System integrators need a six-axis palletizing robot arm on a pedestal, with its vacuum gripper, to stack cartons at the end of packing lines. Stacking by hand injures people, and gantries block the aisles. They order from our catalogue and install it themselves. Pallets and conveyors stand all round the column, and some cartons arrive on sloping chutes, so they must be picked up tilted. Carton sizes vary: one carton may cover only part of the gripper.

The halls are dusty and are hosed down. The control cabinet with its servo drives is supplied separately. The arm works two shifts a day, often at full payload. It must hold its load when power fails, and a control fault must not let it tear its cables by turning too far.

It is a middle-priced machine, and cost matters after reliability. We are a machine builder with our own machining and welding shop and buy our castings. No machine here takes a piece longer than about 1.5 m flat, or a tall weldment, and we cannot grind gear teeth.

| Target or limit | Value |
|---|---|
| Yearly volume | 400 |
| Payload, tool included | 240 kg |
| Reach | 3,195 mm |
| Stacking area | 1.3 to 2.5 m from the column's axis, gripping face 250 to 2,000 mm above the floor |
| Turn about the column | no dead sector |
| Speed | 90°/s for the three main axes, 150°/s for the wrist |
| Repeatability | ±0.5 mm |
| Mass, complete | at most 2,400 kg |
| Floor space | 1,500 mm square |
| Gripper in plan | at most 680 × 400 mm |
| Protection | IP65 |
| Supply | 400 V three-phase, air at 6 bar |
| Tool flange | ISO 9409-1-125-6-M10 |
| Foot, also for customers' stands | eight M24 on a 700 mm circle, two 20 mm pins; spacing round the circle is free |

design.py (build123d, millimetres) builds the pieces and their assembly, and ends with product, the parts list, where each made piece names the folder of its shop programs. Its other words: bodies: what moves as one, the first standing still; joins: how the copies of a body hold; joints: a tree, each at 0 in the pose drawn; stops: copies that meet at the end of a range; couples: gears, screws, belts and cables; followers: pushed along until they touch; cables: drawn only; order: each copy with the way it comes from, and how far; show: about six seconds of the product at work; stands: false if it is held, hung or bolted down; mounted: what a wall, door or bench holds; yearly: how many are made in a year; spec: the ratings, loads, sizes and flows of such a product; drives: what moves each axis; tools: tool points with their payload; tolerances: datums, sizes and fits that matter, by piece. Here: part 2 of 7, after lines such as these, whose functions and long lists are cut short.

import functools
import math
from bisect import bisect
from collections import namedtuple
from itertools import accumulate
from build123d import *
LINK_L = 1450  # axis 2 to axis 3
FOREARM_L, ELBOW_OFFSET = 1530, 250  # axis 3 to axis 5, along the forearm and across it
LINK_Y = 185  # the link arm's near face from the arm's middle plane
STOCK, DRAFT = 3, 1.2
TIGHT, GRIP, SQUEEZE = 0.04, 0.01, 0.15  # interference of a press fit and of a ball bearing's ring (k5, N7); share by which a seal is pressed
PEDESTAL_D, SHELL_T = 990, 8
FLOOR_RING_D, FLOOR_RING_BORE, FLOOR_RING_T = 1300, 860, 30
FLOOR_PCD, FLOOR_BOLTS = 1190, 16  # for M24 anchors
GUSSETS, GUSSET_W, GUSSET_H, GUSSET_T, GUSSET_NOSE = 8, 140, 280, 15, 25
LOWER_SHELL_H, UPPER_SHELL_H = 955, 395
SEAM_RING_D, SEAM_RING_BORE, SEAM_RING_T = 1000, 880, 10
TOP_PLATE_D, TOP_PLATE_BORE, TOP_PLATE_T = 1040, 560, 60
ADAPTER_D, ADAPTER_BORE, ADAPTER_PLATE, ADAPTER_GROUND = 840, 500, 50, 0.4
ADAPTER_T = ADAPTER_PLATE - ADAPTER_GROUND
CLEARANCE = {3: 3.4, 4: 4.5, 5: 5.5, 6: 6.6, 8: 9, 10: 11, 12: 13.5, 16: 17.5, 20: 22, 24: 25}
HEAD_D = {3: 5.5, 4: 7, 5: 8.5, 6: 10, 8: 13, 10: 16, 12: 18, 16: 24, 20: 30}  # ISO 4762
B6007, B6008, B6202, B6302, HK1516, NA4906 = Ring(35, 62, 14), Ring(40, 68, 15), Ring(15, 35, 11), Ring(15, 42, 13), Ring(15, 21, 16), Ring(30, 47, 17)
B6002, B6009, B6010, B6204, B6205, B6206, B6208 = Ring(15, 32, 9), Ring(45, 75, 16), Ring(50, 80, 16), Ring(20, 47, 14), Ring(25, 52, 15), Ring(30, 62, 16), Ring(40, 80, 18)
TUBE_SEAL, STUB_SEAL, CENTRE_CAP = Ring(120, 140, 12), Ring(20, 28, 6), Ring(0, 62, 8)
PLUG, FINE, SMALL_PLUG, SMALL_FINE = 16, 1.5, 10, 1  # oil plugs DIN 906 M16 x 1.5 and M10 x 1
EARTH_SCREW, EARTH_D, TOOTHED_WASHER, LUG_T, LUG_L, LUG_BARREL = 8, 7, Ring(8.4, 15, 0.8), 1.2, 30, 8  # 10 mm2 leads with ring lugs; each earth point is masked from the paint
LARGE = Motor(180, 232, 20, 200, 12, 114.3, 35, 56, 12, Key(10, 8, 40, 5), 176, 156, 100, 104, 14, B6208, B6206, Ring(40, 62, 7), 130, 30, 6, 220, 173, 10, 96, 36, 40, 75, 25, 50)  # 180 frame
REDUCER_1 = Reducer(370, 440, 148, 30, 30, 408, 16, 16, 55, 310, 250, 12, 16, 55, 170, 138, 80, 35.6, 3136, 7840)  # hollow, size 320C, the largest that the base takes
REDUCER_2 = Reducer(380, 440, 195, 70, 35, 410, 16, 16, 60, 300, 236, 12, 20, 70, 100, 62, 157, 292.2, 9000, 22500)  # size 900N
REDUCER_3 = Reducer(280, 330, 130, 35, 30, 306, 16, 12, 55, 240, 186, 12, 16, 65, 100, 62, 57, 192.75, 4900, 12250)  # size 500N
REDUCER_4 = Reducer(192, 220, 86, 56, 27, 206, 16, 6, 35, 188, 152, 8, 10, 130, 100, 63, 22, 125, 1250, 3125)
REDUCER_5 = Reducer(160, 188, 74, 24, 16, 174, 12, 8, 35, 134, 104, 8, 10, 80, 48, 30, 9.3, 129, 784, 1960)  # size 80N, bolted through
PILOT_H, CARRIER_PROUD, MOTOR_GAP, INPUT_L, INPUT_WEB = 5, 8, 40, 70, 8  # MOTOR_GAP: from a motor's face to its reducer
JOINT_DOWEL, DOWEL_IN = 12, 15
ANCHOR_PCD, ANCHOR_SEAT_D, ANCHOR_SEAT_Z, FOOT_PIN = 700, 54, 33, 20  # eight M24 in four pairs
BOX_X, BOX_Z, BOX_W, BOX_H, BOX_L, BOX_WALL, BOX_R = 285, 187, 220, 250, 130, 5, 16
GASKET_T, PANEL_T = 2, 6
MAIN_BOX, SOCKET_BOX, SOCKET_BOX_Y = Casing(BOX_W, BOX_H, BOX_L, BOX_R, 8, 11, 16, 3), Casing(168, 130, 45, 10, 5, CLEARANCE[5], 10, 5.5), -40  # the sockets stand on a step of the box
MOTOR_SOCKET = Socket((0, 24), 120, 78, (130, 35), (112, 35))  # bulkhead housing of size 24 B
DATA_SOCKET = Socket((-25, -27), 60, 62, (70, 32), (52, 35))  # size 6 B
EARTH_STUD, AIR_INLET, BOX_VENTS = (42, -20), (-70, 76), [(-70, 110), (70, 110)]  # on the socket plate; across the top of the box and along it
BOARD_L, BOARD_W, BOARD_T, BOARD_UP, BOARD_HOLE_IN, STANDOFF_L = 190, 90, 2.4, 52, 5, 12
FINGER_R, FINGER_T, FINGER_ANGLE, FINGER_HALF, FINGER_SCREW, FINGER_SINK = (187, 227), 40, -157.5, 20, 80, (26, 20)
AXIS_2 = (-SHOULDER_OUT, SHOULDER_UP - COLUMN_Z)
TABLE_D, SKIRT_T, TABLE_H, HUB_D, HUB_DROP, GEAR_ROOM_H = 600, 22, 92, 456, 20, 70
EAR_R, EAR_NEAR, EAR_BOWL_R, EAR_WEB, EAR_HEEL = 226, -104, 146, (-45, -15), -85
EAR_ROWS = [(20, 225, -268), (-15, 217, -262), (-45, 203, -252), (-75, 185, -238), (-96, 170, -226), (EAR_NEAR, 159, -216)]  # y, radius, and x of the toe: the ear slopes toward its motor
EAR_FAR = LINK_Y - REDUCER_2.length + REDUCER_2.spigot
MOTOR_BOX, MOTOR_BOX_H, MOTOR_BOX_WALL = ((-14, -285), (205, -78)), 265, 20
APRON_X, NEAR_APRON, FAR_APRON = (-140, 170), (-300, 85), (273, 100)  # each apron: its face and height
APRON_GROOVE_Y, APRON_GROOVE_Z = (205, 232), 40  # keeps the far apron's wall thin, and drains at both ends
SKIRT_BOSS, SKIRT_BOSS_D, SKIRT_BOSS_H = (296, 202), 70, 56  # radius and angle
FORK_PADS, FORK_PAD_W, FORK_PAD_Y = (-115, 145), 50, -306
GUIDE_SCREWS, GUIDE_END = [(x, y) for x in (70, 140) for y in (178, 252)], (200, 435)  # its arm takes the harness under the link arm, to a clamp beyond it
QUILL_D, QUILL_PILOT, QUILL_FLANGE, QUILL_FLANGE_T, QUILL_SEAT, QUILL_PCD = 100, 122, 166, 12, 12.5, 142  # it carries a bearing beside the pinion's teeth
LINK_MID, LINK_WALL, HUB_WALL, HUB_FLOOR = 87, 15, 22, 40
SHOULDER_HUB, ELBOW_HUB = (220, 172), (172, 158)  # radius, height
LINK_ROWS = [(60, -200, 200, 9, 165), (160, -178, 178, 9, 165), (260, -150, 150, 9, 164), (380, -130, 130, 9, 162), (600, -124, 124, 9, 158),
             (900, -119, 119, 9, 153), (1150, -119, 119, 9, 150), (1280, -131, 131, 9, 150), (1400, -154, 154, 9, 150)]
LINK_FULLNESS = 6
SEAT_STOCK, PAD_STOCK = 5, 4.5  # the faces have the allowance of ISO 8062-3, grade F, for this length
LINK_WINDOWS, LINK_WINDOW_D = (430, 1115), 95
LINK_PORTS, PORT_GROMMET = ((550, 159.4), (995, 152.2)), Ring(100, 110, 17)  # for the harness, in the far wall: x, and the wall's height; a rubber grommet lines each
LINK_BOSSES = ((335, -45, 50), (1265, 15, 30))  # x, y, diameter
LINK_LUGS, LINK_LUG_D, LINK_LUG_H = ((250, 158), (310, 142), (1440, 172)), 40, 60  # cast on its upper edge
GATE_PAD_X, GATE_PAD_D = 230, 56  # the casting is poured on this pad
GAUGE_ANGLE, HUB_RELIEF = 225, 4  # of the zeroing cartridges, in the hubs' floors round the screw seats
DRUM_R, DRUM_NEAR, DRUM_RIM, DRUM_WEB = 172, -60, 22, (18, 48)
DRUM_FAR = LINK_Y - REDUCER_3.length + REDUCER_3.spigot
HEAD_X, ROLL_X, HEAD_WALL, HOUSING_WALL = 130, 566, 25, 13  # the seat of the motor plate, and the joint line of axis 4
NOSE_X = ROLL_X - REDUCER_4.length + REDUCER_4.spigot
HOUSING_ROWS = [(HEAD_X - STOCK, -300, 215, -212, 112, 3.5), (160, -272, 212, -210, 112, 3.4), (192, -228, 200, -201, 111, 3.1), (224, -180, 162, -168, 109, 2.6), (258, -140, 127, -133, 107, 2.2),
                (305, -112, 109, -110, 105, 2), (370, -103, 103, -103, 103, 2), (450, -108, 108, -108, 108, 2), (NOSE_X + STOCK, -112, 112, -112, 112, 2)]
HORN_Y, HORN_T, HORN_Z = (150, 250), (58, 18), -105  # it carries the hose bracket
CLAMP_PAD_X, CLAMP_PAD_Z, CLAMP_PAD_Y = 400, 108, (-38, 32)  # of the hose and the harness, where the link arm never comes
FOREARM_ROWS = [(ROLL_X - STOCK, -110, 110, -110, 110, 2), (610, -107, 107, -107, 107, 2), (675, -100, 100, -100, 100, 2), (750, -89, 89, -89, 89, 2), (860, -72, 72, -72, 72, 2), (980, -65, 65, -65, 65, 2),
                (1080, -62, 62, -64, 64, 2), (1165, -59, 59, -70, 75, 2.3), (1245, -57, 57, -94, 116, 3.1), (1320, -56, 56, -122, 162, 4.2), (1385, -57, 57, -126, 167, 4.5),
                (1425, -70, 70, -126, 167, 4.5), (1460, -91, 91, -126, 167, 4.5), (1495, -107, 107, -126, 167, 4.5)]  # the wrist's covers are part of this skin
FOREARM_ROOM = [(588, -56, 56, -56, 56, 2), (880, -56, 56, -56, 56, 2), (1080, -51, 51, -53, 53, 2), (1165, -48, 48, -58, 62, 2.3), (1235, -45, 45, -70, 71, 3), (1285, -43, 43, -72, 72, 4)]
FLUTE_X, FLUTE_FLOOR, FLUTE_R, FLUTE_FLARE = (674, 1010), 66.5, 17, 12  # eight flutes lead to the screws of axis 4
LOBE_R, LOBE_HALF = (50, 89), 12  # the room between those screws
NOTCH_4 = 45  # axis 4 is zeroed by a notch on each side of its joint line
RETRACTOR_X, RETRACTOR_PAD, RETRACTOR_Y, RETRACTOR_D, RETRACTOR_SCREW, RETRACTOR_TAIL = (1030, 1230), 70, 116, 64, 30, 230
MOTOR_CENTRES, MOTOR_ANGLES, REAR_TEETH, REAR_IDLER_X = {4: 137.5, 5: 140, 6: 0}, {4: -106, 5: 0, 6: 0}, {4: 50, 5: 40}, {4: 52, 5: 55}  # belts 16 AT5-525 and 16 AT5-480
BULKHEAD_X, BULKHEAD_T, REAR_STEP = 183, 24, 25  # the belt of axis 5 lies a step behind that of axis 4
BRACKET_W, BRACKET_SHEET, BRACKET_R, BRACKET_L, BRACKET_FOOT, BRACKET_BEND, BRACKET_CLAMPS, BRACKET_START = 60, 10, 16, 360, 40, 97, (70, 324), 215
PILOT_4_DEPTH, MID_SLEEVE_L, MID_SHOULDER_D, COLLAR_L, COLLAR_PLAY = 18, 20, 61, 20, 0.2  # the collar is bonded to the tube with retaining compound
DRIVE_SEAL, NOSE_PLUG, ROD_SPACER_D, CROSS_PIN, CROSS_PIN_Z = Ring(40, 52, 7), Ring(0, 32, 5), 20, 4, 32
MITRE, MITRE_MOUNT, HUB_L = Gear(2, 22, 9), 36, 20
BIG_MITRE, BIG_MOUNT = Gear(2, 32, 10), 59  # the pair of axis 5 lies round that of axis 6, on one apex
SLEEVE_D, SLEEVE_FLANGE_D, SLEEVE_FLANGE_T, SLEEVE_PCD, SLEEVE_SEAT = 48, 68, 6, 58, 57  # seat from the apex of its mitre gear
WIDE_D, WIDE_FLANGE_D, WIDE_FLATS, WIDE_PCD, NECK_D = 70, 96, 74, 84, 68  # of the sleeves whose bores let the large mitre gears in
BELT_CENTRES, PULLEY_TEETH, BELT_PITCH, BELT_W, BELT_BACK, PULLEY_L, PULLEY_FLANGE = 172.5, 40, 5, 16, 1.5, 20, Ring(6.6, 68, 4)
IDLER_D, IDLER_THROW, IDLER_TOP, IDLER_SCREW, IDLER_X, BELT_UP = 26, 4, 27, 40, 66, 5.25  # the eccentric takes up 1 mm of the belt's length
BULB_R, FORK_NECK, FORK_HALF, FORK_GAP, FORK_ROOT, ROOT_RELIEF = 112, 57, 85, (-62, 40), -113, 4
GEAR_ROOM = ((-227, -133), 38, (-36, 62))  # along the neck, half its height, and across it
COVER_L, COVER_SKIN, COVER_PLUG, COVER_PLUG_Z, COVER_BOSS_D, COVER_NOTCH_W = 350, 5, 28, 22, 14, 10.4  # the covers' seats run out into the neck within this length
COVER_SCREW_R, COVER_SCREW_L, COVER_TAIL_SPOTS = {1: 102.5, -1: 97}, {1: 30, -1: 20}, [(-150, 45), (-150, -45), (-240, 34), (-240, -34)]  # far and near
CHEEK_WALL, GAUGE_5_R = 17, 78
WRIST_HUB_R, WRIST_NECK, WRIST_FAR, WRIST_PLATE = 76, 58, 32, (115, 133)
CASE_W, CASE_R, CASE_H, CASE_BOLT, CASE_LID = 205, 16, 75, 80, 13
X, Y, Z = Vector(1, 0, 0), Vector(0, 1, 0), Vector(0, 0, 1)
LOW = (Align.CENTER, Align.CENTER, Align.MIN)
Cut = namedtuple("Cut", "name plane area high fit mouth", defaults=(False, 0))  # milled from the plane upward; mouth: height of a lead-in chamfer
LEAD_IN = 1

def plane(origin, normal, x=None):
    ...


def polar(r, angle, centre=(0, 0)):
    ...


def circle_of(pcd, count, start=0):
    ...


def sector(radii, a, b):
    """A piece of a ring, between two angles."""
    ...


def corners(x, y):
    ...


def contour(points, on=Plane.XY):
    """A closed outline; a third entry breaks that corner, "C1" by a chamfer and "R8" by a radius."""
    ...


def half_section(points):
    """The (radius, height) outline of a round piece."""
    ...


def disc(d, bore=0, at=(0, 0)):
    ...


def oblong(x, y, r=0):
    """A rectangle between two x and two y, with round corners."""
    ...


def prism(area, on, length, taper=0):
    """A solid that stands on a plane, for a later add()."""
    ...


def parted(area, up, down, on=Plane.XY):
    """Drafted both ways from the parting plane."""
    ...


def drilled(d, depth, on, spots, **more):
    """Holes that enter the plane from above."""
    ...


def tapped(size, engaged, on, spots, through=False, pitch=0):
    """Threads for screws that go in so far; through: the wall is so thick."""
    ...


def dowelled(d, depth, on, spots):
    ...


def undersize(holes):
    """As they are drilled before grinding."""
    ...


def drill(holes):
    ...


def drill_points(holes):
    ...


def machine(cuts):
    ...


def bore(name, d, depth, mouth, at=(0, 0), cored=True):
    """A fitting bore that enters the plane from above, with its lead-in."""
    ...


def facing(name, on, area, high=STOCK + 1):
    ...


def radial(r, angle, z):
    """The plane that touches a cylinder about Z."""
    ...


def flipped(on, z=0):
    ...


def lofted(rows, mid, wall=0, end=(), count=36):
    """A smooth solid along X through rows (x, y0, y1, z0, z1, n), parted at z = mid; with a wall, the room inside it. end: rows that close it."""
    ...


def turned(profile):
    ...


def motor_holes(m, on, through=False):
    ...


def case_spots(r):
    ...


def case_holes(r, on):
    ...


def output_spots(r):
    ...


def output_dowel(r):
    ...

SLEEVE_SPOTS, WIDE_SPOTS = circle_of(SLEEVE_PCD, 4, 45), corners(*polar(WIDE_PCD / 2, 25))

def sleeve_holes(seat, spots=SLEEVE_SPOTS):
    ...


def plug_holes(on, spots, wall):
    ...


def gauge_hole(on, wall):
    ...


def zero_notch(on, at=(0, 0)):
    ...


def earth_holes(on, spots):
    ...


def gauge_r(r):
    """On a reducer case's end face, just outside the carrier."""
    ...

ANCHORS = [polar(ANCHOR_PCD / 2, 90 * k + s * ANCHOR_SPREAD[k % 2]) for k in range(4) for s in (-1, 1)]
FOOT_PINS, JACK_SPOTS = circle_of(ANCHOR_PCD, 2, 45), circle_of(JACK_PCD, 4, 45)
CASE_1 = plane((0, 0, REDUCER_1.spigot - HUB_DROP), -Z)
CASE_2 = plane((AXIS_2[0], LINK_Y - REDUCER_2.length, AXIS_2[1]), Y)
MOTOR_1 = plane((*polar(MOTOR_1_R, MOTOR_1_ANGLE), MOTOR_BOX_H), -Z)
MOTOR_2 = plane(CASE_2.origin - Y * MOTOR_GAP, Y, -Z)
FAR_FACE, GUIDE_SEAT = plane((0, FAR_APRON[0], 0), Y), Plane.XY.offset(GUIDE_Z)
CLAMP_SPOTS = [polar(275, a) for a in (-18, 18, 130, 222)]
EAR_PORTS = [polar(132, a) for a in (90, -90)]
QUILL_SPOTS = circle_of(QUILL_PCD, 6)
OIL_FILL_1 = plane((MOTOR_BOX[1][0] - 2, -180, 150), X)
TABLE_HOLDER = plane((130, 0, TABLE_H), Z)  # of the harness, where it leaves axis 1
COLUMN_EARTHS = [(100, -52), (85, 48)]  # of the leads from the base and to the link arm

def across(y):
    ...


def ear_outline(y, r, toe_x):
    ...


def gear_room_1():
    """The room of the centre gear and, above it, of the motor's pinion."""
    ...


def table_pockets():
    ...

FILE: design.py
@functools.cache
def column_ear():
    with BuildPart() as part:
        add(Solid.make_loft([ear_outline(*row) for row in [(EAR_FAR, EAR_R, EAR_ROWS[0][2]), *EAR_ROWS]]))
        extrude(across(EAR_WEB[0]) * disc(2 * EAR_BOWL_R, at=AXIS_2), EAR_WEB[0] - EAR_NEAR, taper=-4, mode=Mode.SUBTRACT)
        extrude(across(EAR_WEB[0]) * disc(LARGE.corner_d + 4, at=AXIS_2), EAR_WEB[0] - MOTOR_2.origin.Y + STOCK)
        extrude(across(EAR_FAR + STOCK) * disc(REDUCER_2.flange_d + 4, at=AXIS_2), STOCK)
        extrude(across(EAR_FAR + STOCK) * disc(REDUCER_2.body_d - 2 * STOCK, at=AXIS_2), EAR_FAR + STOCK - EAR_WEB[1], mode=Mode.SUBTRACT)
        extrude(across(EAR_FAR) * disc(LARGE.spigot_d - 2 * STOCK, at=AXIS_2), EAR_FAR - EAR_NEAR, mode=Mode.SUBTRACT)
    return part.part


@functools.cache
def column_table():
    (x0, y0), (x1, y1) = MOTOR_BOX
    with BuildPart() as part:
        revolve(half_section([(0, -HUB_DROP - STOCK), (HUB_D / 2, -HUB_DROP - STOCK), (HUB_D / 2 + 1, 0), (TABLE_D / 2, 0), (TABLE_D / 2 - 0.6, SKIRT_T, "R5"), (252, SKIRT_T, "R20"), (212, TABLE_H, "R25"), (0, TABLE_H)]), Axis.Z)
        split(bisect_by=across(FAR_APRON[0]))  # the far lifting fork lies flat against it
        with BuildPart(mode=Mode.PRIVATE) as box:
            extrude(oblong((x0, x1), (y0, y1), 35), MOTOR_BOX_H + STOCK, taper=1)
            for x in (x0 + 45, x1 - 85, x1 - 45):
                extrude(oblong((x - 11, x + 11), (y0 - 9, y0 + 12), 7), MOTOR_BOX_H - 30, taper=1)
        add(box.part)
        for (face, height), stock in ((NEAR_APRON, 0), (FAR_APRON, STOCK + 2)):
            with BuildPart(mode=Mode.PRIVATE) as apron:
                extrude(oblong(APRON_X, sorted((math.copysign(130, face), face + stock)), 12), height, taper=DRAFT)
                fillet(apron.edges().group_by(Axis.Z)[-1], 5)
            add(apron.part)
        extrude(Plane.XY.offset(APRON_GROOVE_Z) * oblong((-TABLE_D / 2, TABLE_D / 2), APRON_GROOVE_Y), FAR_APRON[1], taper=-2, mode=Mode.SUBTRACT)
        add(turned([(0, 0), (SKIRT_BOSS_D / 2, 0), (SKIRT_BOSS_D / 2 - 2, SKIRT_BOSS_H, "R14"), (0, SKIRT_BOSS_H)]).moved(Pos(*polar(*SKIRT_BOSS))))
        for x in FORK_PADS:
            extrude(oblong((x - FORK_PAD_W / 2 + 3, x + FORK_PAD_W / 2 - 3), (FORK_PAD_Y - STOCK - 1, NEAR_APRON[0] + 10), 3), NEAR_APRON[1] - 7, taper=DRAFT)
    return part.part


@functools.cache
def column_casting():
    with BuildPart() as part:
        add(column_table())
        add(column_ear())
        add(gear_room_1(), mode=Mode.SUBTRACT)
        add(table_pockets(), mode=Mode.SUBTRACT)
    return part.part


def column_cuts():
    (x0, y0), (x1, y1) = MOTOR_BOX
    hub, ring = CASE_1.offset(REDUCER_1.spigot), CASE_2.offset(REDUCER_2.spigot)
    return [facing("seat of reducer 1", hub, disc(HUB_D + 8, REDUCER_1.body_d - 14)),
            bore("spigot of reducer 1", REDUCER_1.body_d, REDUCER_1.spigot + 2, hub),
            bore("seal of the cable tube", TUBE_SEAL.outside, TUBE_SEAL.width, plane((0, 0, GEAR_ROOM_H), -Z)),
            facing("seat of motor 1", Plane.XY.offset(MOTOR_BOX_H), oblong((x0, x1), (y0, y1 - 2), 30)),
            Cut("recess for the pinion's quill", flipped(MOTOR_1, QUILL_SEAT), disc(QUILL_FLANGE + 1, QUILL_PILOT - 16), QUILL_SEAT),
            bore("pilot of the quill", QUILL_PILOT, 21, flipped(MOTOR_1, QUILL_SEAT)),
            facing("seat of reducer 2", ring, disc(REDUCER_2.flange_d + 16, REDUCER_2.body_d - 14)),
            bore("spigot of reducer 2", REDUCER_2.body_d, REDUCER_2.spigot + 2, ring),
            facing("seat of the cable guide", GUIDE_SEAT, oblong((35, APRON_X[1] + 12), (118, FAR_APRON[0] + 18), 10)),
            facing("far seat of the lifting fork", FAR_FACE, oblong((APRON_X[0] - 12, APRON_X[1] + 12), (-FAR_APRON[1] - 10, 10), 10), STOCK + 3),
            facing("seat of motor 2", flipped(MOTOR_2), disc(LARGE.corner_d + 10, LARGE.spigot_d - 14)),
            bore("spigot of motor 2", LARGE.spigot_d, 10, flipped(MOTOR_2)),
            *[facing("pad for the lifting fork", across(FORK_PAD_Y), oblong((x - FORK_PAD_W / 2 - 6, x + FORK_PAD_W / 2 + 6), (-10, NEAR_APRON[1] + 4), 10), STOCK + 2) for x in FORK_PADS]]


def column_clamp_holes():
    return tapped(10, SKIRT_T, Plane.XY.offset(SKIRT_T), CLAMP_SPOTS, True)


def column_holder_holes():
    return tapped(10, 10, TABLE_HOLDER, [(0, 0)]) + earth_holes(Plane.XY.offset(TABLE_H), COLUMN_EARTHS)


def ear_port_holes():
    return plug_holes(flipped(CASE_2, EAR_WEB[0] - CASE_2.origin.Y), EAR_PORTS, EAR_WEB[1] - EAR_WEB[0])


def column_holes():
    r, hub = REDUCER_1, CASE_1.offset(REDUCER_1.spigot)
    return [*tapped(r.screw, FINGER_SCREW - FINGER_T + FINGER_SINK[1] - r.flange_t, hub, case_spots(r)), *tapped(8, 20, flipped(MOTOR_1, QUILL_SEAT), QUILL_SPOTS, True), *case_holes(REDUCER_2, CASE_2), *motor_holes(LARGE, MOTOR_1), *motor_holes(LARGE, MOTOR_2),
            *tapped(10, 15, GUIDE_SEAT, GUIDE_SCREWS), *tapped(12, 16, FAR_FACE, [(x, -z) for x in FORK_PADS for z in (20, 56)]),
            *tapped(12, 16, across(FORK_PAD_Y), [(x, z) for x in FORK_PADS for z in (20, 56)]),
            *ear_port_holes(), *plug_holes(OIL_FILL_1, [(0, 0)], MOTOR_BOX_WALL + 2)]


def make_column():
    with BuildPart() as part:
        add(column_casting())
        machine(column_cuts())
        drill(column_clamp_holes() + column_holder_holes() + column_holes())
    return part.part


# ================================================================ Link arm
HUBS = ((0, SHOULDER_HUB, REDUCER_2), (LINK_L, ELBOW_HUB, REDUCER_3))
LINK_CLAMPS, LINK_HOLDERS = [(670, 60), (900, 60)], [(400, 0), (1150, 0)]  # of the tool's hose and of the harness
LINK_CLAMP_Z, LINK_EARTH = 166, (540, -85)
LINK_NEAR, GATE_PAD = plane((0, 0, 0), -Z), plane((GATE_PAD_X, 0, SHOULDER_HUB[1]), Z)
LINK_GAUGES = [plane((*polar(gauge_r(r), GAUGE_ANGLE, (x, 0)), HUB_FLOOR - HUB_RELIEF), Z) for x, _, r in HUBS]


def hub_profile(r, height, reducer):
    pad = reducer.carrier_d / 2
    return [(0, -PAD_STOCK), (pad, -PAD_STOCK), (pad + 4, 5), (r - 2, 5, "R16"), (r, LINK_MID), (r - 2, height, "R8"), (0, height)]


def seat_half(r):
    """Half the width across the flats of the pad under a reducer's screws."""
    return r.out_pcd / 2 * math.cos(math.pi / r.out_count) + HEAD_D[r.out_screw] / 2


def screw_pad(r):
    with BuildSketch() as sketch:
        add(disc(r.out_pcd + HEAD_D[r.out_screw] + 6, r.out_pcd - HEAD_D[r.out_screw] - 6))
        Rectangle(2 * seat_half(r), 2 * seat_half(r), mode=Mode.INTERSECT)
    return sketch.face()


def hub_pocket(x, hub, reducer):
    (r, height), floor = hub, HUB_FLOOR - HUB_RELIEF
    with BuildPart() as part:
        revolve(half_section([(0, floor), (r - HUB_WALL - 4, floor, "R3"), (r - HUB_WALL, height + 1), (0, height + 1)]), Axis.Z)
        extrude(Plane.XY.offset(floor) * screw_pad(reducer), HUB_RELIEF + PAD_STOCK, mode=Mode.SUBTRACT)
    return part.part.moved(Pos(x, 0))


@functools.cache
def link_blank():
    """The link arm's outside, before the cores."""
    with BuildPart() as part:
        add(lofted([(*r, LINK_FULLNESS) for r in LINK_ROWS], LINK_MID))
        for x, hub, reducer in HUBS:
            add(turned(hub_profile(*hub, reducer)).moved(Pos(x, 0)))
        for x, y, d in LINK_BOSSES:
            add(turned([(0, 3), (d / 2 - 3, 3, "R3"), (d / 2 + 3, 16), (0, 16)]).moved(Pos(x, y)))
        low, high, lug = LINK_MID - LINK_LUG_H / 2, LINK_MID + LINK_LUG_H / 2, LINK_LUG_D / 2
        for at in LINK_LUGS:
            add(turned([(0, low), (lug - 1, low, "R8"), (lug, LINK_MID), (lug - 1, high, "R8"), (0, high)]).moved(Pos(*at)))
        for at in [*LINK_CLAMPS, *LINK_HOLDERS, LINK_EARTH]:
            add(turned([(0, LINK_CLAMP_Z), (16, LINK_CLAMP_Z, "R2"), (22, LINK_CLAMP_Z - 20), (0, LINK_CLAMP_Z - 20)]).moved(Pos(*at)))
        extrude(flipped(GATE_PAD, PAD_STOCK) * disc(GATE_PAD_D), 20, taper=-8)
    return part.part


def link_openings():
    windows = [prism(disc(LINK_WINDOW_D, at=(x, 0)), Plane.XY, LINK_MID - 1) for x in LINK_WINDOWS]
    return windows + [prism(disc(PORT_GROMMET.outside, at=(x, 0)), Plane.XY.offset(LINK_MID + 1), LINK_MID - 1) for x, _ in LINK_PORTS]


@functools.cache
def link_room():
    with BuildPart() as part:
        add(lofted([(*r, LINK_FULLNESS) for r in LINK_ROWS], LINK_MID, LINK_WALL))
        for x, (r, height), _ in HUBS:
            add(prism(disc(2 * r - 6, at=(x, 0)), Plane.XY, height), mode=Mode.SUBTRACT)
        add(link_openings())
    return part.solids().sort_by(SortBy.VOLUME)[-1]


def cored_pilots():
    return [prism(disc(r.pilot_d - 2 * SEAT_STOCK, at=(x, 0)), Plane.XY.offset(-20), HUB_FLOOR + 40) for x, _, r in HUBS]


@functools.cache
def link_casting():
    with BuildPart() as part:
        add(link_blank())
        add([hub_pocket(*hub) for hub in HUBS], mode=Mode.SUBTRACT)
        add(link_room(), mode=Mode.SUBTRACT)
        add(cored_pilots(), mode=Mode.SUBTRACT)
    return part.part


def link_faces():
    high = PAD_STOCK + 1
    return [facing("reducer seats", LINK_NEAR, oblong((-SHOULDER_HUB[0], LINK_L + ELBOW_HUB[0]), (-SHOULDER_HUB[0], SHOULDER_HUB[0])), high), facing("gate pad", GATE_PAD, disc(GATE_PAD_D + 8), high),
            *[facing("screw seats", plane((x, 0, HUB_FLOOR), Z), oblong(*[(-seat_half(r) - 0.4, seat_half(r) + 0.4)] * 2), high) for x, _, r in HUBS]]


def link_pilots():
    """For the spigots of both reducers."""
    return [h for x, _, r in HUBS for h in drilled(r.pilot_d, HUB_FLOOR + 2, LINK_NEAR, [(x, 0)], sink=r.pilot_d + 2 * LEAD_IN)]


def link_holes():
    holes = tapped(10, 10, Plane.XY.offset(LINK_CLAMP_Z), LINK_CLAMPS + LINK_HOLDERS) + earth_holes(Plane.XY.offset(LINK_CLAMP_Z), [LINK_EARTH])
    holes += [h for on in LINK_GAUGES for h in gauge_hole(on, HUB_FLOOR - HUB_RELIEF)]
    for x, _, r in HUBS:
        holes += drilled(CLEARANCE[r.out_screw], HUB_FLOOR + 2, plane((x, 0, HUB_FLOOR), Z), output_spots(r)) + dowelled(JOINT_DOWEL, DOWEL_IN + 2, plane((x, 0, 0), -Z), output_dowel(r))
    return holes


def make_link_arm():
    with BuildPart() as part:
        add(link_casting())
        machine(link_faces())
        drill(link_pilots())
        drill(link_holes())
    return part.part


def make_port_grommet():
    """Its lips lie on both sides of the wall."""
    (hole, outside, wall), lip = PORT_GROMMET, 3
    r = outside / 2
    return turned([(hole / 2, lip, "R2"), (r + 5, lip, "R2"), (r + 5, 0), (r + 0.4, 0), (r + 0.4, -wall), (r + 2, -wall), (r, -wall - lip), (hole / 2, -wall - lip, "R2")])


# ================================================================ Elbow housing; x runs along axis 4
AXIS_3 = (0, -ELBOW_OFFSET)
CASE_3 = plane((*AXIS_3, LINK_Y - REDUCER_3.length), Z)
MOTOR_3 = plane(CASE_3.origin - Z * MOTOR_GAP, Z, -X)
CASE_4 = plane((ROLL_X - REDUCER_4.length, 0, 0), X)
HEAD_FACE, BULKHEAD = plane((HEAD_X, 0, 0), X), plane((BULKHEAD_X, 0, 0), X)  # both are worked from behind
DRUM_PORTS = circle_of(252, 4)  # one lies low and one high in any pose
MOTOR_SPOTS = {axis: polar(r, MOTOR_ANGLES[axis]) for axis, r in MOTOR_CENTRES.items()}
MOTOR_PLATE = [(-66, 90), (165, 90), (207, 62), (207, -68), (168, -68), (152, -92), (98, -92), (40, -200), (-102, -200), (-128, -160), (-128, -72), (-66, -72)]
PLATE_SPOTS, PLATE_DOWELS = [(-45, 78), (60, 78), (150, 78), (138, -79), (80, -80), (42, -160), (-116, -150), (-116, -84)], [(10, 78), (55, -115)]
LUG_SPOTS = [(BRACKET_START - 18, HORN_Z + z) for z in (-16, 16)]
HEAD_HOLDERS = [plane((CLAMP_PAD_X, y, CLAMP_PAD_Z), Z, -X) for y in CLAMP_PAD_Y]
CASE_4_GRIP, ROLL_BEARING_X = REDUCER_4.flange_t - REDUCER_4.screw - 1, BULKHEAD_X + 2


def pulley_r(teeth):
    return teeth * BELT_PITCH / math.tau - 0.57


def idler_spot(teeth, x):
    """The tensioner's roller, inside its belt."""
    return x, pulley_r(teeth) + IDLER_THROW - IDLER_D / 2


def rear_belt(axis):
    """The floor under a motor's belt; x points to the motor, z to the rear."""
    return plane(BULKHEAD.origin, -X, (0, *polar(1, MOTOR_ANGLES[axis])))


def idler_screw(teeth, x):
    return x - IDLER_THROW, idler_spot(teeth, x)[1]


def from_behind(spots):
    return [(y, -z, *rest) for y, z, *rest in spots]


def belt_room_outline(wall=0):
    """With its wall, which runs out into the housing's skin."""
    with BuildSketch() as sketch:
        for axis, teeth in REAR_TEETH.items():
            length = MOTOR_CENTRES[axis] + 5 * wall
            SlotCenterPoint(polar(length / 2, MOTOR_ANGLES[axis]), polar(length, MOTOR_ANGLES[axis]), 2 * (round(pulley_r(teeth)) + 11 + wall))
    return sketch.face()


@functools.cache
def elbow_skin():
    far, back = DRUM_FAR + STOCK, HEAD_X - STOCK - 3
    with BuildPart() as part:
        add(lofted(HOUSING_ROWS, 0))
        for z, r, out in ((DRUM_NEAR + 10, DRUM_R - 4, -170), (far - 2, DRUM_R - 3, 30)):  # room for the motor and the reducer of axis 3
            add(turned([(0, z), (r, z), (r + abs(out) / 10, z + out), (0, z + out)]).moved(Pos(*AXIS_3)), mode=Mode.SUBTRACT)
        add(turned([(0, DRUM_NEAR), (DRUM_R - 1.5, DRUM_NEAR, "R8"), (DRUM_R, 0), (DRUM_R - 2, far), (0, far)]).moved(Pos(*AXIS_3)))
        add(parted(contour([(back, HORN_Y[0]), (HEAD_X + HORN_T[0], HORN_Y[0]), (HEAD_X + HORN_T[1], HORN_Y[1], "R14"), (back, HORN_Y[1], "R5")]), 30, BRACKET_W / 2 + 6 - HORN_Z))
        add(prism(oblong((CLAMP_PAD_X - 20, CLAMP_PAD_X + 20), (CLAMP_PAD_Y[0] - 18, CLAMP_PAD_Y[1] + 18), 14), Plane.XY.offset(CLAMP_PAD_Z - 30), 30, 3))
    return part.part


def drum_room():
    """The motor's side, its bore and the reducer's side."""
    pad, seat, spigot, motor = LARGE.corner_d / 2 + 1, REDUCER_3.body_d / 2 - STOCK, LARGE.spigot_d / 2 - STOCK, MOTOR_3.origin.Z - STOCK
    return turned([(0, DRUM_NEAR), (DRUM_R - DRUM_RIM, DRUM_NEAR), (DRUM_R - DRUM_RIM - 3, DRUM_WEB[0], "R6"), (pad + 1, DRUM_WEB[0]), (pad, motor), (spigot - 1, motor),
                   (spigot, DRUM_WEB[1]), (seat - 1.5, DRUM_WEB[1], "R3"), (seat, DRUM_FAR + STOCK), (0, DRUM_FAR + STOCK)]).moved(Pos(*AXIS_3))


@functools.cache
def elbow_room():
    """The belt room, and before its bulkhead the room that runs to reducer 4."""
    rear, floor, nose = HEAD_FACE.offset(-STOCK - 3), BULKHEAD.offset(STOCK), REDUCER_4.body_d / 2 - STOCK + HOUSING_WALL
    with BuildPart() as belts:
        extrude(rear * belt_room_outline(), floor.origin.X - rear.origin.X)
        for axis, teeth in REAR_TEETH.items():
            extrude(rear_belt(axis) * disc(24, at=idler_screw(teeth, REAR_IDLER_X[axis])), STOCK, both=True, mode=Mode.SUBTRACT)
        extrude(BULKHEAD.offset(-STOCK) * disc(B6010.outside - 2 * STOCK - 2), BULKHEAD_T + 2 * STOCK)
    with BuildPart() as part:
        add(lofted(HOUSING_ROWS[:-2] + [(x, -nose, nose, -nose, nose, 2) for x in (CASE_4.origin.X - 15, NOSE_X + STOCK + 2)], 0, HOUSING_WALL))
        split(bisect_by=HEAD_FACE.offset(HEAD_WALL))
        extrude(rear * belt_room_outline(HOUSING_WALL), BULKHEAD_X + BULKHEAD_T - rear.origin.X, mode=Mode.SUBTRACT)
        extrude(disc(2 * DRUM_R + 44, at=AXIS_3), 250, both=True, mode=Mode.SUBTRACT)
        add(belts.part)
    return part.solids().sort_by(SortBy.VOLUME)[-1]


@functools.cache
def elbow_casting():
    with BuildPart() as part:
        add(elbow_skin())
        add([drum_room(), elbow_room()], mode=Mode.SUBTRACT)
    return part.part


def head_seat():
    """What is faced for the motor plate and the hose bracket."""
    return facing("seat of the motor plate", flipped(HEAD_FACE), contour(from_behind([(-66.5, 125, "R10"), (260, 125, "R10"), (260, -225, "R10"), (-134, -225, "R10"), (-134, -71.5, "R10"), (-66.5, -71.5, "R10")])), STOCK + 4)


def elbow_cuts():
    ring, nose = CASE_3.offset(REDUCER_3.spigot), CASE_4.offset(REDUCER_4.spigot)
    return [facing("seat of reducer 3", ring, disc(2 * DRUM_R + 2, REDUCER_3.body_d - 16), 24),
            bore("spigot of reducer 3", REDUCER_3.body_d, REDUCER_3.spigot + 1, ring),
            facing("motor seat", flipped(MOTOR_3), disc(LARGE.corner_d + 6, LARGE.spigot_d - 16)),
            bore("motor spigot", LARGE.spigot_d, 10, flipped(MOTOR_3)),
            facing("seat of reducer 4", nose, disc(REDUCER_4.flange_d + 14, REDUCER_4.body_d - 16)),
            bore("spigot of reducer 4", REDUCER_4.body_d, REDUCER_4.spigot + 2, nose),
            head_seat(),
            *[facing("seat of a tensioner", rear_belt(axis), disc(28, at=idler_screw(teeth, REAR_IDLER_X[axis]))) for axis, teeth in REAR_TEETH.items()],
            bore("bearing seat", B6010.outside - GRIP, ROLL_BEARING_X + B6010.width - BULKHEAD_X - STOCK, flipped(BULKHEAD, STOCK))]


def drum_port_holes():
    return plug_holes(plane((*AXIS_3, DRUM_WEB[0]), -Z), DRUM_PORTS, DRUM_WEB[1] - DRUM_WEB[0])


def elbow_holes():
    back = flipped(HEAD_FACE)
    return [*case_holes(REDUCER_3, CASE_3), *motor_holes(LARGE, MOTOR_3), *drum_port_holes(), *tapped(REDUCER_4.screw, REDUCER_4.screw_l - CASE_4_GRIP, CASE_4.offset(REDUCER_4.spigot), case_spots(REDUCER_4)),
            *tapped(8, 15, back, from_behind(PLATE_SPOTS + LUG_SPOTS)), *dowelled(8, 10, back, from_behind(PLATE_DOWELS)), *(h for on in HEAD_HOLDERS for h in tapped(10, 10, on, [(0, 0)])),
            *(h for axis, teeth in REAR_TEETH.items() for h in tapped(6, IDLER_SCREW - IDLER_TOP, rear_belt(axis), [idler_screw(teeth, REAR_IDLER_X[axis])]))]


def make_elbow_housing():
    with BuildPart() as part:
        add(elbow_casting())
        machine(elbow_cuts())
        drill(elbow_holes())
    return part.part


# ================================================================ Forearm, in one with the wrist's fork
AT_WRIST, APEX_X = Pos(FOREARM_L, 0, 0), FOREARM_L - BELT_CENTRES
ROLL_FACE, FLUTE_SEAT, ROOT_FACE = plane((ROLL_X, 0, 0), -X), plane((FLUTE_X[0], 0, 0), X), plane((FOREARM_L + FORK_ROOT, 0, 0), X)
CASE_5 = plane((0, 0, WRIST_FAR + REDUCER_5.length), -Z)
SEAT_5 = CASE_5.origin.Z - REDUCER_5.spigot - REDUCER_5.flange_t
GAUGE_5 = plane((FOREARM_L + GAUGE_5_R, 0, FORK_GAP[0] - CHEEK_WALL), -Z)
FORK_PORTS = [h for s in (1, -1) for h in plug_holes(plane((APEX_X, s * FORK_NECK, 14), Y * s), [(0, 0)], FORK_NECK - GEAR_ROOM[1])]
NECK_SLEEVE_END = BIG_MOUNT + B6007.width + DRIVE_SEAL.width + 5  # from the apex


def cheek(side, x=FOREARM_L, out=0):
    """The seat of the far cover (side 1) or of the near one."""
    return plane((x, 0, side * (FORK_HALF + out)), Z * side)


def beyond_cheek(side, out):
    return prism(oblong((-COVER_L, BULB_R + 20), (-BULB_R - 20, BULB_R + 20)), cheek(side, out=out), BULB_R)


def cover_spots(side):
    return [polar(COVER_SCREW_R[side], a) for a in (-108, -36, 36, 108)] + COVER_TAIL_SPOTS


@functools.cache
def forearm_loft(wall=0):
    """From the joint line to the bulb, which is round about axis 5; with a wall, the room in the covers."""
    *_, near, far, n = FOREARM_ROWS[-1]
    bulb = []
    for angle in (90, 75, 60, 48, 37, 27, 18, 10):
        x, y = polar(BULB_R - wall, angle)
        full = (1 - math.cos(math.radians(angle)) ** n) ** (1 / n)
        bulb.append((FOREARM_L + x, -y, y, (near + wall) * full, (far - wall) * full, n - 1.2 * (1 - angle / 90) ** 2))
    return lofted(FOREARM_ROWS[6 * bool(wall):], 0, wall, bulb, 50 if wall else 70)


def flute():
    """On +y; it runs out where the forearm has tapered to its floor."""
    centre, top = FLUTE_FLOOR + FLUTE_R, 2 * FLUTE_R
    left, right = (polar(FLUTE_R, s * (90 + FLUTE_FLARE), (centre, 0)) for s in (1, -1))
    with BuildPart() as part:
        with BuildSketch(FLUTE_SEAT.offset(STOCK)):
            with BuildLine():
                ThreePointArc(left, (FLUTE_FLOOR, 0), right)
                Polyline(right, polar(top, -FLUTE_FLARE, right), polar(top, FLUTE_FLARE, left), left)
            make_face()
        extrude(amount=FLUTE_X[1] - FLUTE_X[0] - STOCK, dir=X)
    return part.part


@functools.cache
def forearm_skin():
    with BuildPart() as part:
        add(forearm_loft())
        add([beyond_cheek(side, STOCK) for side in (1, -1)], mode=Mode.SUBTRACT)
        add([flute().rotate(Axis.X, 360 * (k + 0.5) / REDUCER_4.out_count) for k in range(REDUCER_4.out_count)], mode=Mode.SUBTRACT)
        for x in RETRACTOR_X:
            add(parted(oblong((x - 18, x + 18), (44, RETRACTOR_PAD + STOCK), 4), RETRACTOR_SCREW + 9, RETRACTOR_SCREW + 9))
    return part.part


def fork_room():
    """Between the cheeks, with their bores and the gear room; its origin is on axis 5."""
    along, half, (near, far) = GEAR_ROOM
    with BuildPart() as part:
        extrude(Plane.XY.offset(FORK_GAP[0]) * oblong((FORK_ROOT + STOCK, BULB_R + 20), (-BULB_R - 20, BULB_R + 20)), FORK_GAP[1] - FORK_GAP[0])
        fillet(part.edges().filter_by(Axis.Y).group_by(Axis.X)[0], 4)
        extrude(disc(REDUCER_5.body_d - 2 * STOCK), FORK_HALF + STOCK)
        extrude(Plane.XY.offset(SEAT_5 + STOCK) * disc(REDUCER_5.flange_d - 2 * STOCK), FORK_HALF - SEAT_5)
        extrude(disc(SLEEVE_FLANGE_D + 2), -FORK_HALF - STOCK)
        extrude(Plane.XY.offset(near) * oblong(along, (-half, half), 14), far - near)
        for d, low, high in ((WIDE_D, 0, FORK_HALF + STOCK), (SLEEVE_D, -FORK_HALF, 0), (SLEEVE_FLANGE_D + 4, -FORK_HALF - STOCK, -SLEEVE_SEAT - STOCK)):
            extrude(Plane.XY.offset(low) * disc(d - 2 * STOCK, at=(-BELT_CENTRES, 0)), high - low)
        extrude(plane((-BELT_CENTRES, 0, 0), X) * disc(WIDE_D - 2 * SEAT_STOCK), BELT_CENTRES / 2)
        extrude(plane((-BELT_CENTRES, 0, 0), -X) * disc(DRIVE_SEAL.bore + 8), NECK_SLEEVE_END + 25)
    return part.part


@functools.cache
def forearm_room():
    count, first = REDUCER_4.out_count, FOREARM_ROOM[0][0]
    with BuildPart() as part:
        add(lofted(FOREARM_ROOM, 0, count=20))
        add(plane((APEX_X, 0, 0), -X) * turned([(0, BIG_MOUNT), (56, BIG_MOUNT), (47, NECK_SLEEVE_END + 4), (34, NECK_SLEEVE_END + 18), (0, NECK_SLEEVE_END + 18)]), mode=Mode.SUBTRACT)  # round the neck's sleeve
        with BuildSketch(plane((first, 0, 0), X)) as lobes:
            add([sector(LOBE_R, 360 * k / count - LOBE_HALF, 360 * k / count + LOBE_HALF) for k in range(count)])
            fillet(lobes.vertices(), 6)
        extrude(amount=FLUTE_X[0] - first - 12)
        extrude(ROLL_FACE.offset(STOCK) * disc(REDUCER_4.pilot_d - 2 * STOCK), ROLL_X - first - 2 * STOCK)
        add(AT_WRIST * fork_room())
    return part.part


@functools.cache
def forearm_casting():
    with BuildPart() as part:
        add(forearm_skin())
        add(forearm_room(), mode=Mode.SUBTRACT)
    return part.part


def flute_seats():
    """Under the screws' heads, two from each of four sides."""
    (deep, aside), half = output_spots(REDUCER_4)[0], HEAD_D[REDUCER_4.out_screw] / 2 + 0.5
    return [Cut("screw seat", plane(FLUTE_SEAT.origin + up * (deep - half), up), oblong((0, 14), (s * aside - half - 4, s * aside + half + 4), 5.5), 45) for up in (Z, -Z, Y, -Y) for s in (1, -1)]


def forearm_cuts():
    r, seat, middle = REDUCER_5, plane((FOREARM_L, 0, SEAT_5), Z), (sum(FORK_GAP) + ROOT_RELIEF) / 2
    sunk = plane((APEX_X, 0, -SLEEVE_SEAT), -Z)
    return [*flute_seats(),
            *[facing("cover seat", cheek(side), contour([(-COVER_L, -66, "R10"), (-150, -66), (-70, -124, "R10"), (124, -124, "R60"), (124, 124, "R60"), (-70, 124, "R10"), (-150, 66), (-COVER_L, 66, "R10")])) for side in (1, -1)],
            Cut("reducer seat", seat, disc(r.flange_d + 1, r.body_d - 16), FORK_HALF - SEAT_5), bore("reducer spigot", r.body_d, SEAT_5 - FORK_GAP[1] + 1, seat),
            bore("support bearing", B6009.outside - GRIP, B6009.width, cheek(-1)), bore("bore of the cross sleeve", WIDE_D, FORK_HALF - GEAR_ROOM[2][1] + 1, cheek(1, APEX_X)),
            Cut("seat of the zeroing cartridge", GAUGE_5, disc(26), FORK_HALF + GAUGE_5.origin.Z), Cut("sleeve seat", sunk, disc(SLEEVE_FLANGE_D + 4), FORK_HALF - SLEEVE_SEAT), bore("sleeve bore", SLEEVE_D, SLEEVE_SEAT + GEAR_ROOM[2][0] + 1, sunk),
            *[Cut("root of the fork", plane((FOREARM_L + FORK_ROOT, -s, middle), Y * s), oblong((0, 16), (FORK_GAP[0] - middle, middle - FORK_GAP[0]), 6.5), 82) for s in (1, -1)],
            *[facing("pad for the hose retractor", plane((x, RETRACTOR_PAD, 0), Y), oblong((-24, 24), (-42, 42), 10)) for x in RETRACTOR_X]]


def axis_4_bores():
    """In line: through the root of the fork for the nose cap and the neck's sleeve, and from the rear for the middle sleeve and the pilot of reducer 4."""
    pilot, cap = REDUCER_4.pilot_d, FORK_ROOT - GEAR_ROOM[0][1] + 6
    return [*drilled(WIDE_D, cap, ROOT_FACE, [(0, 0)], sink=WIDE_D + 2 * LEAD_IN), *drilled(NECK_D, BELT_CENTRES + FORK_ROOT + NECK_SLEEVE_END, ROOT_FACE, [(0, 0)]),
            *drilled(pilot, PILOT_4_DEPTH, ROLL_FACE, [(0, 0)], sink=pilot + 2 * LEAD_IN)]

def forearm_holes():
    r, roll = REDUCER_5, REDUCER_4
    holes = [*drilled(CLEARANCE[roll.out_screw], FLUTE_X[0] - ROLL_X + 1, ROLL_FACE, output_spots(roll)), *dowelled(dowel_d(roll), DOWEL_IN + 2, ROLL_FACE, output_dowel(roll)),
             *tapped(r.screw, SEAT_5 - FORK_GAP[1], plane((FOREARM_L, 0, SEAT_5), Z), case_spots(r), True), *gauge_hole(GAUGE_5, CHEEK_WALL), *FORK_PORTS,
             *sleeve_holes(plane((APEX_X, 0, -SLEEVE_SEAT), -Z)), *sleeve_holes(cheek(1, APEX_X), WIDE_SPOTS), *sleeve_holes(ROOT_FACE, WIDE_SPOTS), *zero_notch(plane((ROLL_X + 10, *polar(roll.flange_d / 2 + 0.2, NOTCH_4)), (0, *polar(1, NOTCH_4))))]
    for side in (1, -1):
        holes += tapped(4, 9, cheek(side), cover_spots(side)) + tapped(6, IDLER_SCREW - IDLER_TOP, cheek(side, APEX_X), [idler_screw(PULLEY_TEETH, IDLER_X)])
    return holes + tapped(6, 10, plane((0, RETRACTOR_PAD, 0), Y), [(x, z) for x in RETRACTOR_X for z in (-RETRACTOR_SCREW, RETRACTOR_SCREW)])


def make_forearm():
    with BuildPart() as part:
        add(forearm_casting())
        machine(forearm_cuts())
        machine([facing("seat on reducer 4", ROLL_FACE, disc(REDUCER_4.flange_d + 10))])
        for seat in axis_4_bores():
            drill([seat])
        drill_points(undersize(axis_4_bores()[1:]))
        drill(forearm_holes())
    return part.part


# ================================================================ Wrist housing; x points to the flange
WRIST_FACE, TRUNNION_SEAT = plane((WRIST_PLATE[1], 0, 0), X), plane((0, 0, -SLEEVE_SEAT), -Z)
CASE_SPOTS = corners(CASE_BOLT, CASE_BOLT)
CASE_DOWELS = [(CASE_BOLT + 8, 45)]
WRIST_FLANK, WRIST_WALL = 81, 20  # the way that the housing's flanks look, from the flange's
WRIST_PORTS = [h for s in (1, -1) for h in plug_holes(radial(WRIST_HUB_R, s * WRIST_FLANK, 1 - MITRE_MOUNT / 2), [(0, s * 48)], WRIST_WALL + 2)]  # they serve reducer 5 too, through its bore


def wrist_outline(less=0):
    with BuildSketch() as sketch:
        with BuildLine():
            top, toe = polar(WRIST_HUB_R - less, WRIST_FLANK), (WRIST_PLATE[0] + 5 - less, WRIST_NECK - less)
            ThreePointArc(top, (less - WRIST_HUB_R, 0), (top[0], -top[1]))
            Polyline((top[0], -top[1]), (toe[0], -toe[1]), toe, top)
        make_face()
    face = sketch.face()
    return face if face.normal_at().Z > 0 else -face


@functools.cache
def wrist_skin():
    with BuildPart() as part:
        add(parted(wrist_outline(), WRIST_FAR + STOCK, SLEEVE_SEAT + STOCK))
        add(parted(oblong((WRIST_PLATE[0] - STOCK - 1, WRIST_PLATE[1] + STOCK + 1), (-CASE_W / 2 - STOCK - 1, CASE_W / 2 + STOCK + 1)), CASE_W / 2 + STOCK, CASE_W / 2 + STOCK))
    return part.part


def wrist_room():
    with BuildPart() as part:
        extrude(Plane.XY.offset(-MITRE_MOUNT + 2) * wrist_outline(WRIST_WALL), MITRE_MOUNT + 2)
        extrude(Plane.XY.offset(-SLEEVE_SEAT - STOCK) * disc(SLEEVE_D - 2 * STOCK), SLEEVE_SEAT + WRIST_FAR + 2 * STOCK)
        extrude(WRIST_FACE.offset(STOCK + 1) * disc(SLEEVE_D - 2 * STOCK), -45)
        extrude(plane((10, 0, 0), X) * disc(SLEEVE_D + 2), WRIST_PLATE[0] - 25)
    return part.part


@functools.cache
def wrist_casting():
    with BuildPart() as part:
        add(wrist_skin())
        add(wrist_room(), mode=Mode.SUBTRACT)
    return part.part


def case_outline(more=0):
    return oblong((-CASE_W / 2 - more, CASE_W / 2 + more), (-CASE_W / 2 - more, CASE_W / 2 + more), CASE_R + more)


def around(area, width=24):
    """The band outside an outline, for a contour cut."""
    with BuildSketch() as sketch:
        add(area)
        offset(amount=width)
        add(area, mode=Mode.SUBTRACT)
    return sketch.face()


def wrist_cuts():
    cuts = [facing("plate", WRIST_FACE, case_outline(14), STOCK + 2), Cut("rim", WRIST_FACE.offset(WRIST_PLATE[0] - WRIST_PLATE[1] - STOCK - 2), around(case_outline()), WRIST_PLATE[1] - WRIST_PLATE[0] + STOCK + 2),
            bore("sleeve bore", SLEEVE_D, 35, WRIST_FACE)]
    for side, z in ((Plane.XY.offset(WRIST_FAR), WRIST_FAR), (TRUNNION_SEAT, SLEEVE_SEAT)):
        cuts += [Cut("screw seats", side, oblong((WRIST_PLATE[0] - 22, WRIST_PLATE[0]), (-CASE_W / 2 - 16, CASE_W / 2 + 16), 10), CASE_W / 2 - z + 1),
                 facing("side", side, oblong((-WRIST_HUB_R - 10, WRIST_PLATE[0] - 5), (-WRIST_HUB_R - 10, WRIST_HUB_R + 10), 10))]
    return cuts + [bore("reducer pilot", REDUCER_5.pilot_d, 30, Plane.XY.offset(WRIST_FAR)), bore("trunnion bore", SLEEVE_D, 25, TRUNNION_SEAT)]


def wrist_holes():
    return [*tapped(10, 18, Plane.XY.offset(WRIST_FAR), output_spots(REDUCER_5)), *sleeve_holes(TRUNNION_SEAT), *sleeve_holes(WRIST_FACE),
            *drilled(CLEARANCE[10], WRIST_PLATE[1] - WRIST_PLATE[0] + 2, WRIST_FACE, CASE_SPOTS), *dowelled(8, 11, WRIST_FACE, CASE_DOWELS), *WRIST_PORTS, *zero_notch(TRUNNION_SEAT, (GAUGE_5_R, 0))]


def make_wrist_housing():
    with BuildPart() as part:
        add(wrist_casting())
        machine(wrist_cuts())
        drill(wrist_holes())
    return part.part


# ================================================================ Pedestal
def ring_plate(d, hole, thick, holes=()):
    with BuildPart() as part:
        extrude(disc(d, hole), thick)
        if holes:
            drill(holes)
    return part.part


FLOOR_SPOTS = circle_of(FLOOR_PCD, FLOOR_BOLTS, 180 / FLOOR_BOLTS)
GUSSET = [(0, 0), (GUSSET_W, 0), (GUSSET_W, GUSSET_NOSE), (GUSSET_NOSE, GUSSET_H), (0, GUSSET_H)]


def make_floor_ring():
    return ring_plate(FLOOR_RING_D, FLOOR_RING_BORE, FLOOR_RING_T, floor_holes())


def floor_holes():
    return drilled(CLEARANCE[24], FLOOR_RING_T + 2, Plane.XY.offset(FLOOR_RING_T), FLOOR_SPOTS)


def make_seam_ring():
    return ring_plate(SEAM_RING_D, SEAM_RING_BORE, SEAM_RING_T)


def make_top_plate():
    return ring_plate(TOP_PLATE_D, TOP_PLATE_BORE, TOP_PLATE_T)


def adapter_holes():
    top = Plane.XY.offset(ADAPTER_T)
    return tapped(24, ADAPTER_T, top, ANCHORS, True) + dowelled(FOOT_PIN, 25, top, FOOT_PINS)


def make_adapter_plate():  # ground before it is welded on, since the whole pedestal fits no machine
    return ring_plate(ADAPTER_D, ADAPTER_BORE, ADAPTER_T, adapter_holes())


def half_shell(height):
    with BuildPart() as part:
        revolve(Plane.XZ * oblong((PEDESTAL_D / 2 - SHELL_T, PEDESTAL_D / 2), (0, height)), Axis.Z, 180)
    return part.part


def make_lower_shell():
    return half_shell(LOWER_SHELL_H)


def make_upper_shell():
    return half_shell(UPPER_SHELL_H)


def make_gusset():
    with BuildPart() as part:
        extrude(contour(GUSSET), GUSSET_T)
    return part.part


# ================================================================ Connector box
def box_outline(c):
    return oblong((-c.w / 2, c.w / 2), (-c.h / 2, c.h / 2), c.r)


def box_spots(c):
    return corners(c.w / 2 - c.screw_in, c.h / 2 - c.screw_in)


def box_room(c):
    x, y, boss = c.w / 2 - BOX_WALL, c.h / 2 - BOX_WALL, c.screw_in + 5
    quarter = [(x, y - boss, f"R{c.inner_r}"), (x - boss, y - boss, "R9"), (x - boss, y, f"R{c.inner_r}")]
    half = quarter + [(-u, v, r) for u, v, r in quarter[::-1]]
    return contour(half + [(-u, -v, r) for u, v, r in half])


def box_section(c):
    with BuildSketch() as sketch:
        add(box_outline(c))
        add(box_room(c), mode=Mode.SUBTRACT)
        with Locations(*box_spots(c)):
            Circle(c.channel / 2, mode=Mode.SUBTRACT)
    return sketch.face()


def box_top(at):
    return plane((at[0], BOX_H / 2, at[1]), Y)


def box_holes():
    return [h for at in (AIR_INLET, *BOX_VENTS) for h in plug_holes(box_top(at), [(0, 0)], BOX_WALL)]


def make_connector_box():
    with BuildPart() as part:
        extrude(box_section(MAIN_BOX), BOX_L)
        drill(box_holes())
    return part.part


def make_socket_box():
    with BuildPart() as part:
        extrude(box_section(SOCKET_BOX), SOCKET_BOX.length)
    return part.part


def gasket(outline):
    with BuildPart() as part:
        extrude(outline, GASKET_T)
    return part.part


def make_box_gasket():
    return gasket(box_section(MAIN_BOX))


def make_socket_gasket():
    return gasket(box_section(SOCKET_BOX))


SOCKETS = (MOTOR_SOCKET, DATA_SOCKET)
BOARD_SPOTS = corners(BOARD_L / 2 - BOARD_HOLE_IN, BOARD_W / 2 - BOARD_HOLE_IN)


def socket_spots(socket, at=(0, 0)):
    return [(at[0] + u, at[1] + v) for u, v in corners(socket.holes[0] / 2, socket.holes[1] / 2)]


def lid_outline(c, windows):
    with BuildSketch() as sketch:
        add(box_outline(c))
        with Locations(*box_spots(c)):
            Circle(CLEARANCE[c.screw] / 2, mode=Mode.SUBTRACT)
        for at, size in windows:
            with Locations(at):
                RectangleRounded(*size, 3, mode=Mode.SUBTRACT)
    return sketch.face()


def panel_outline():
    return lid_outline(MAIN_BOX, [((0, SOCKET_BOX_Y), (SOCKET_BOX.w - 44, SOCKET_BOX.h - 16))])


def panel_holes():
    return [*tapped(SOCKET_BOX.screw, PANEL_T, plane((0, SOCKET_BOX_Y, PANEL_T), Z), box_spots(SOCKET_BOX), True), *drilled(4.2, PANEL_T + 1, plane((0, BOARD_UP, PANEL_T), Z), BOARD_SPOTS)]


def make_connector_panel():
    with BuildPart() as part:
        extrude(panel_outline(), PANEL_T)
        drill(panel_holes())
    return part.part


def socket_plate_outline():
    return lid_outline(SOCKET_BOX, [(socket.at, socket.cut_out) for socket in SOCKETS])


def socket_plate_holes():
    face = Plane.XY.offset(PANEL_T)
    return tapped(4, PANEL_T, face, [p for socket in SOCKETS for p in socket_spots(socket, socket.at)], True) + tapped(EARTH_SCREW, PANEL_T, face, [EARTH_STUD], True)


def make_socket_plate():
    with BuildPart() as part:
        extrude(socket_plate_outline(), PANEL_T)
        drill(socket_plate_holes())
    return part.part


def make_box_vent():
    with BuildPart() as part:
        revolve(half_section([(4, -8), (PLUG / 2, -8), (PLUG / 2, 0), (9, 0), (9, 12), (15, 12), (15, 30, "R6"), (0, 30), (0, 22), (4, 22)]), Axis.Z)
        with BuildSketch():
            RegularPolygon(11, 6, major_radius=False)
            Circle(4, mode=Mode.SUBTRACT)
        extrude(amount=8)
    return part.part


def make_resolver_board():
    with BuildPart() as part:
        with BuildSketch():
            Rectangle(BOARD_L, BOARD_W)
            with Locations(*BOARD_SPOTS):
                Circle(1.6, mode=Mode.SUBTRACT)
        extrude(amount=BOARD_T)
    return part.part


def hooded_socket(socket):
    """A rectangular bulkhead socket with its keyed, hooded plug."""
    length, height, flange, insert = socket.length, socket.height, socket.holes[0] / 2 + 5, socket.cut_out[0] / 2 - 2
    with BuildPart() as part:
        extrude(oblong((-flange, flange), (-22.5, 22.5), 4), 4)
        extrude(oblong((-length / 2, length / 2), (-21, 21), 5), height - 22)
        extrude(Plane.XY.offset(height - 22) * oblong((-length / 2, length / 2), (-21, 21), 5), 10, taper=15)
        Cylinder(17, height, align=LOW)
        extrude(oblong((-insert, insert), (-16, 16), 2), -18)
        drill(drilled(CLEARANCE[4], 5, Plane.XY.offset(4), socket_spots(socket)))
    return part.part


def make_motor_cable_socket():
    return hooded_socket(MOTOR_SOCKET)


def make_data_cable_socket():
    return hooded_socket(DATA_SOCKET)


def make_lock_nut():
    with BuildPart() as part:
        with BuildSketch():
            RegularPolygon(11, 6, major_radius=False)
            Circle(PLUG / 2, mode=Mode.SUBTRACT)
        extrude(amount=8)
    return part.part
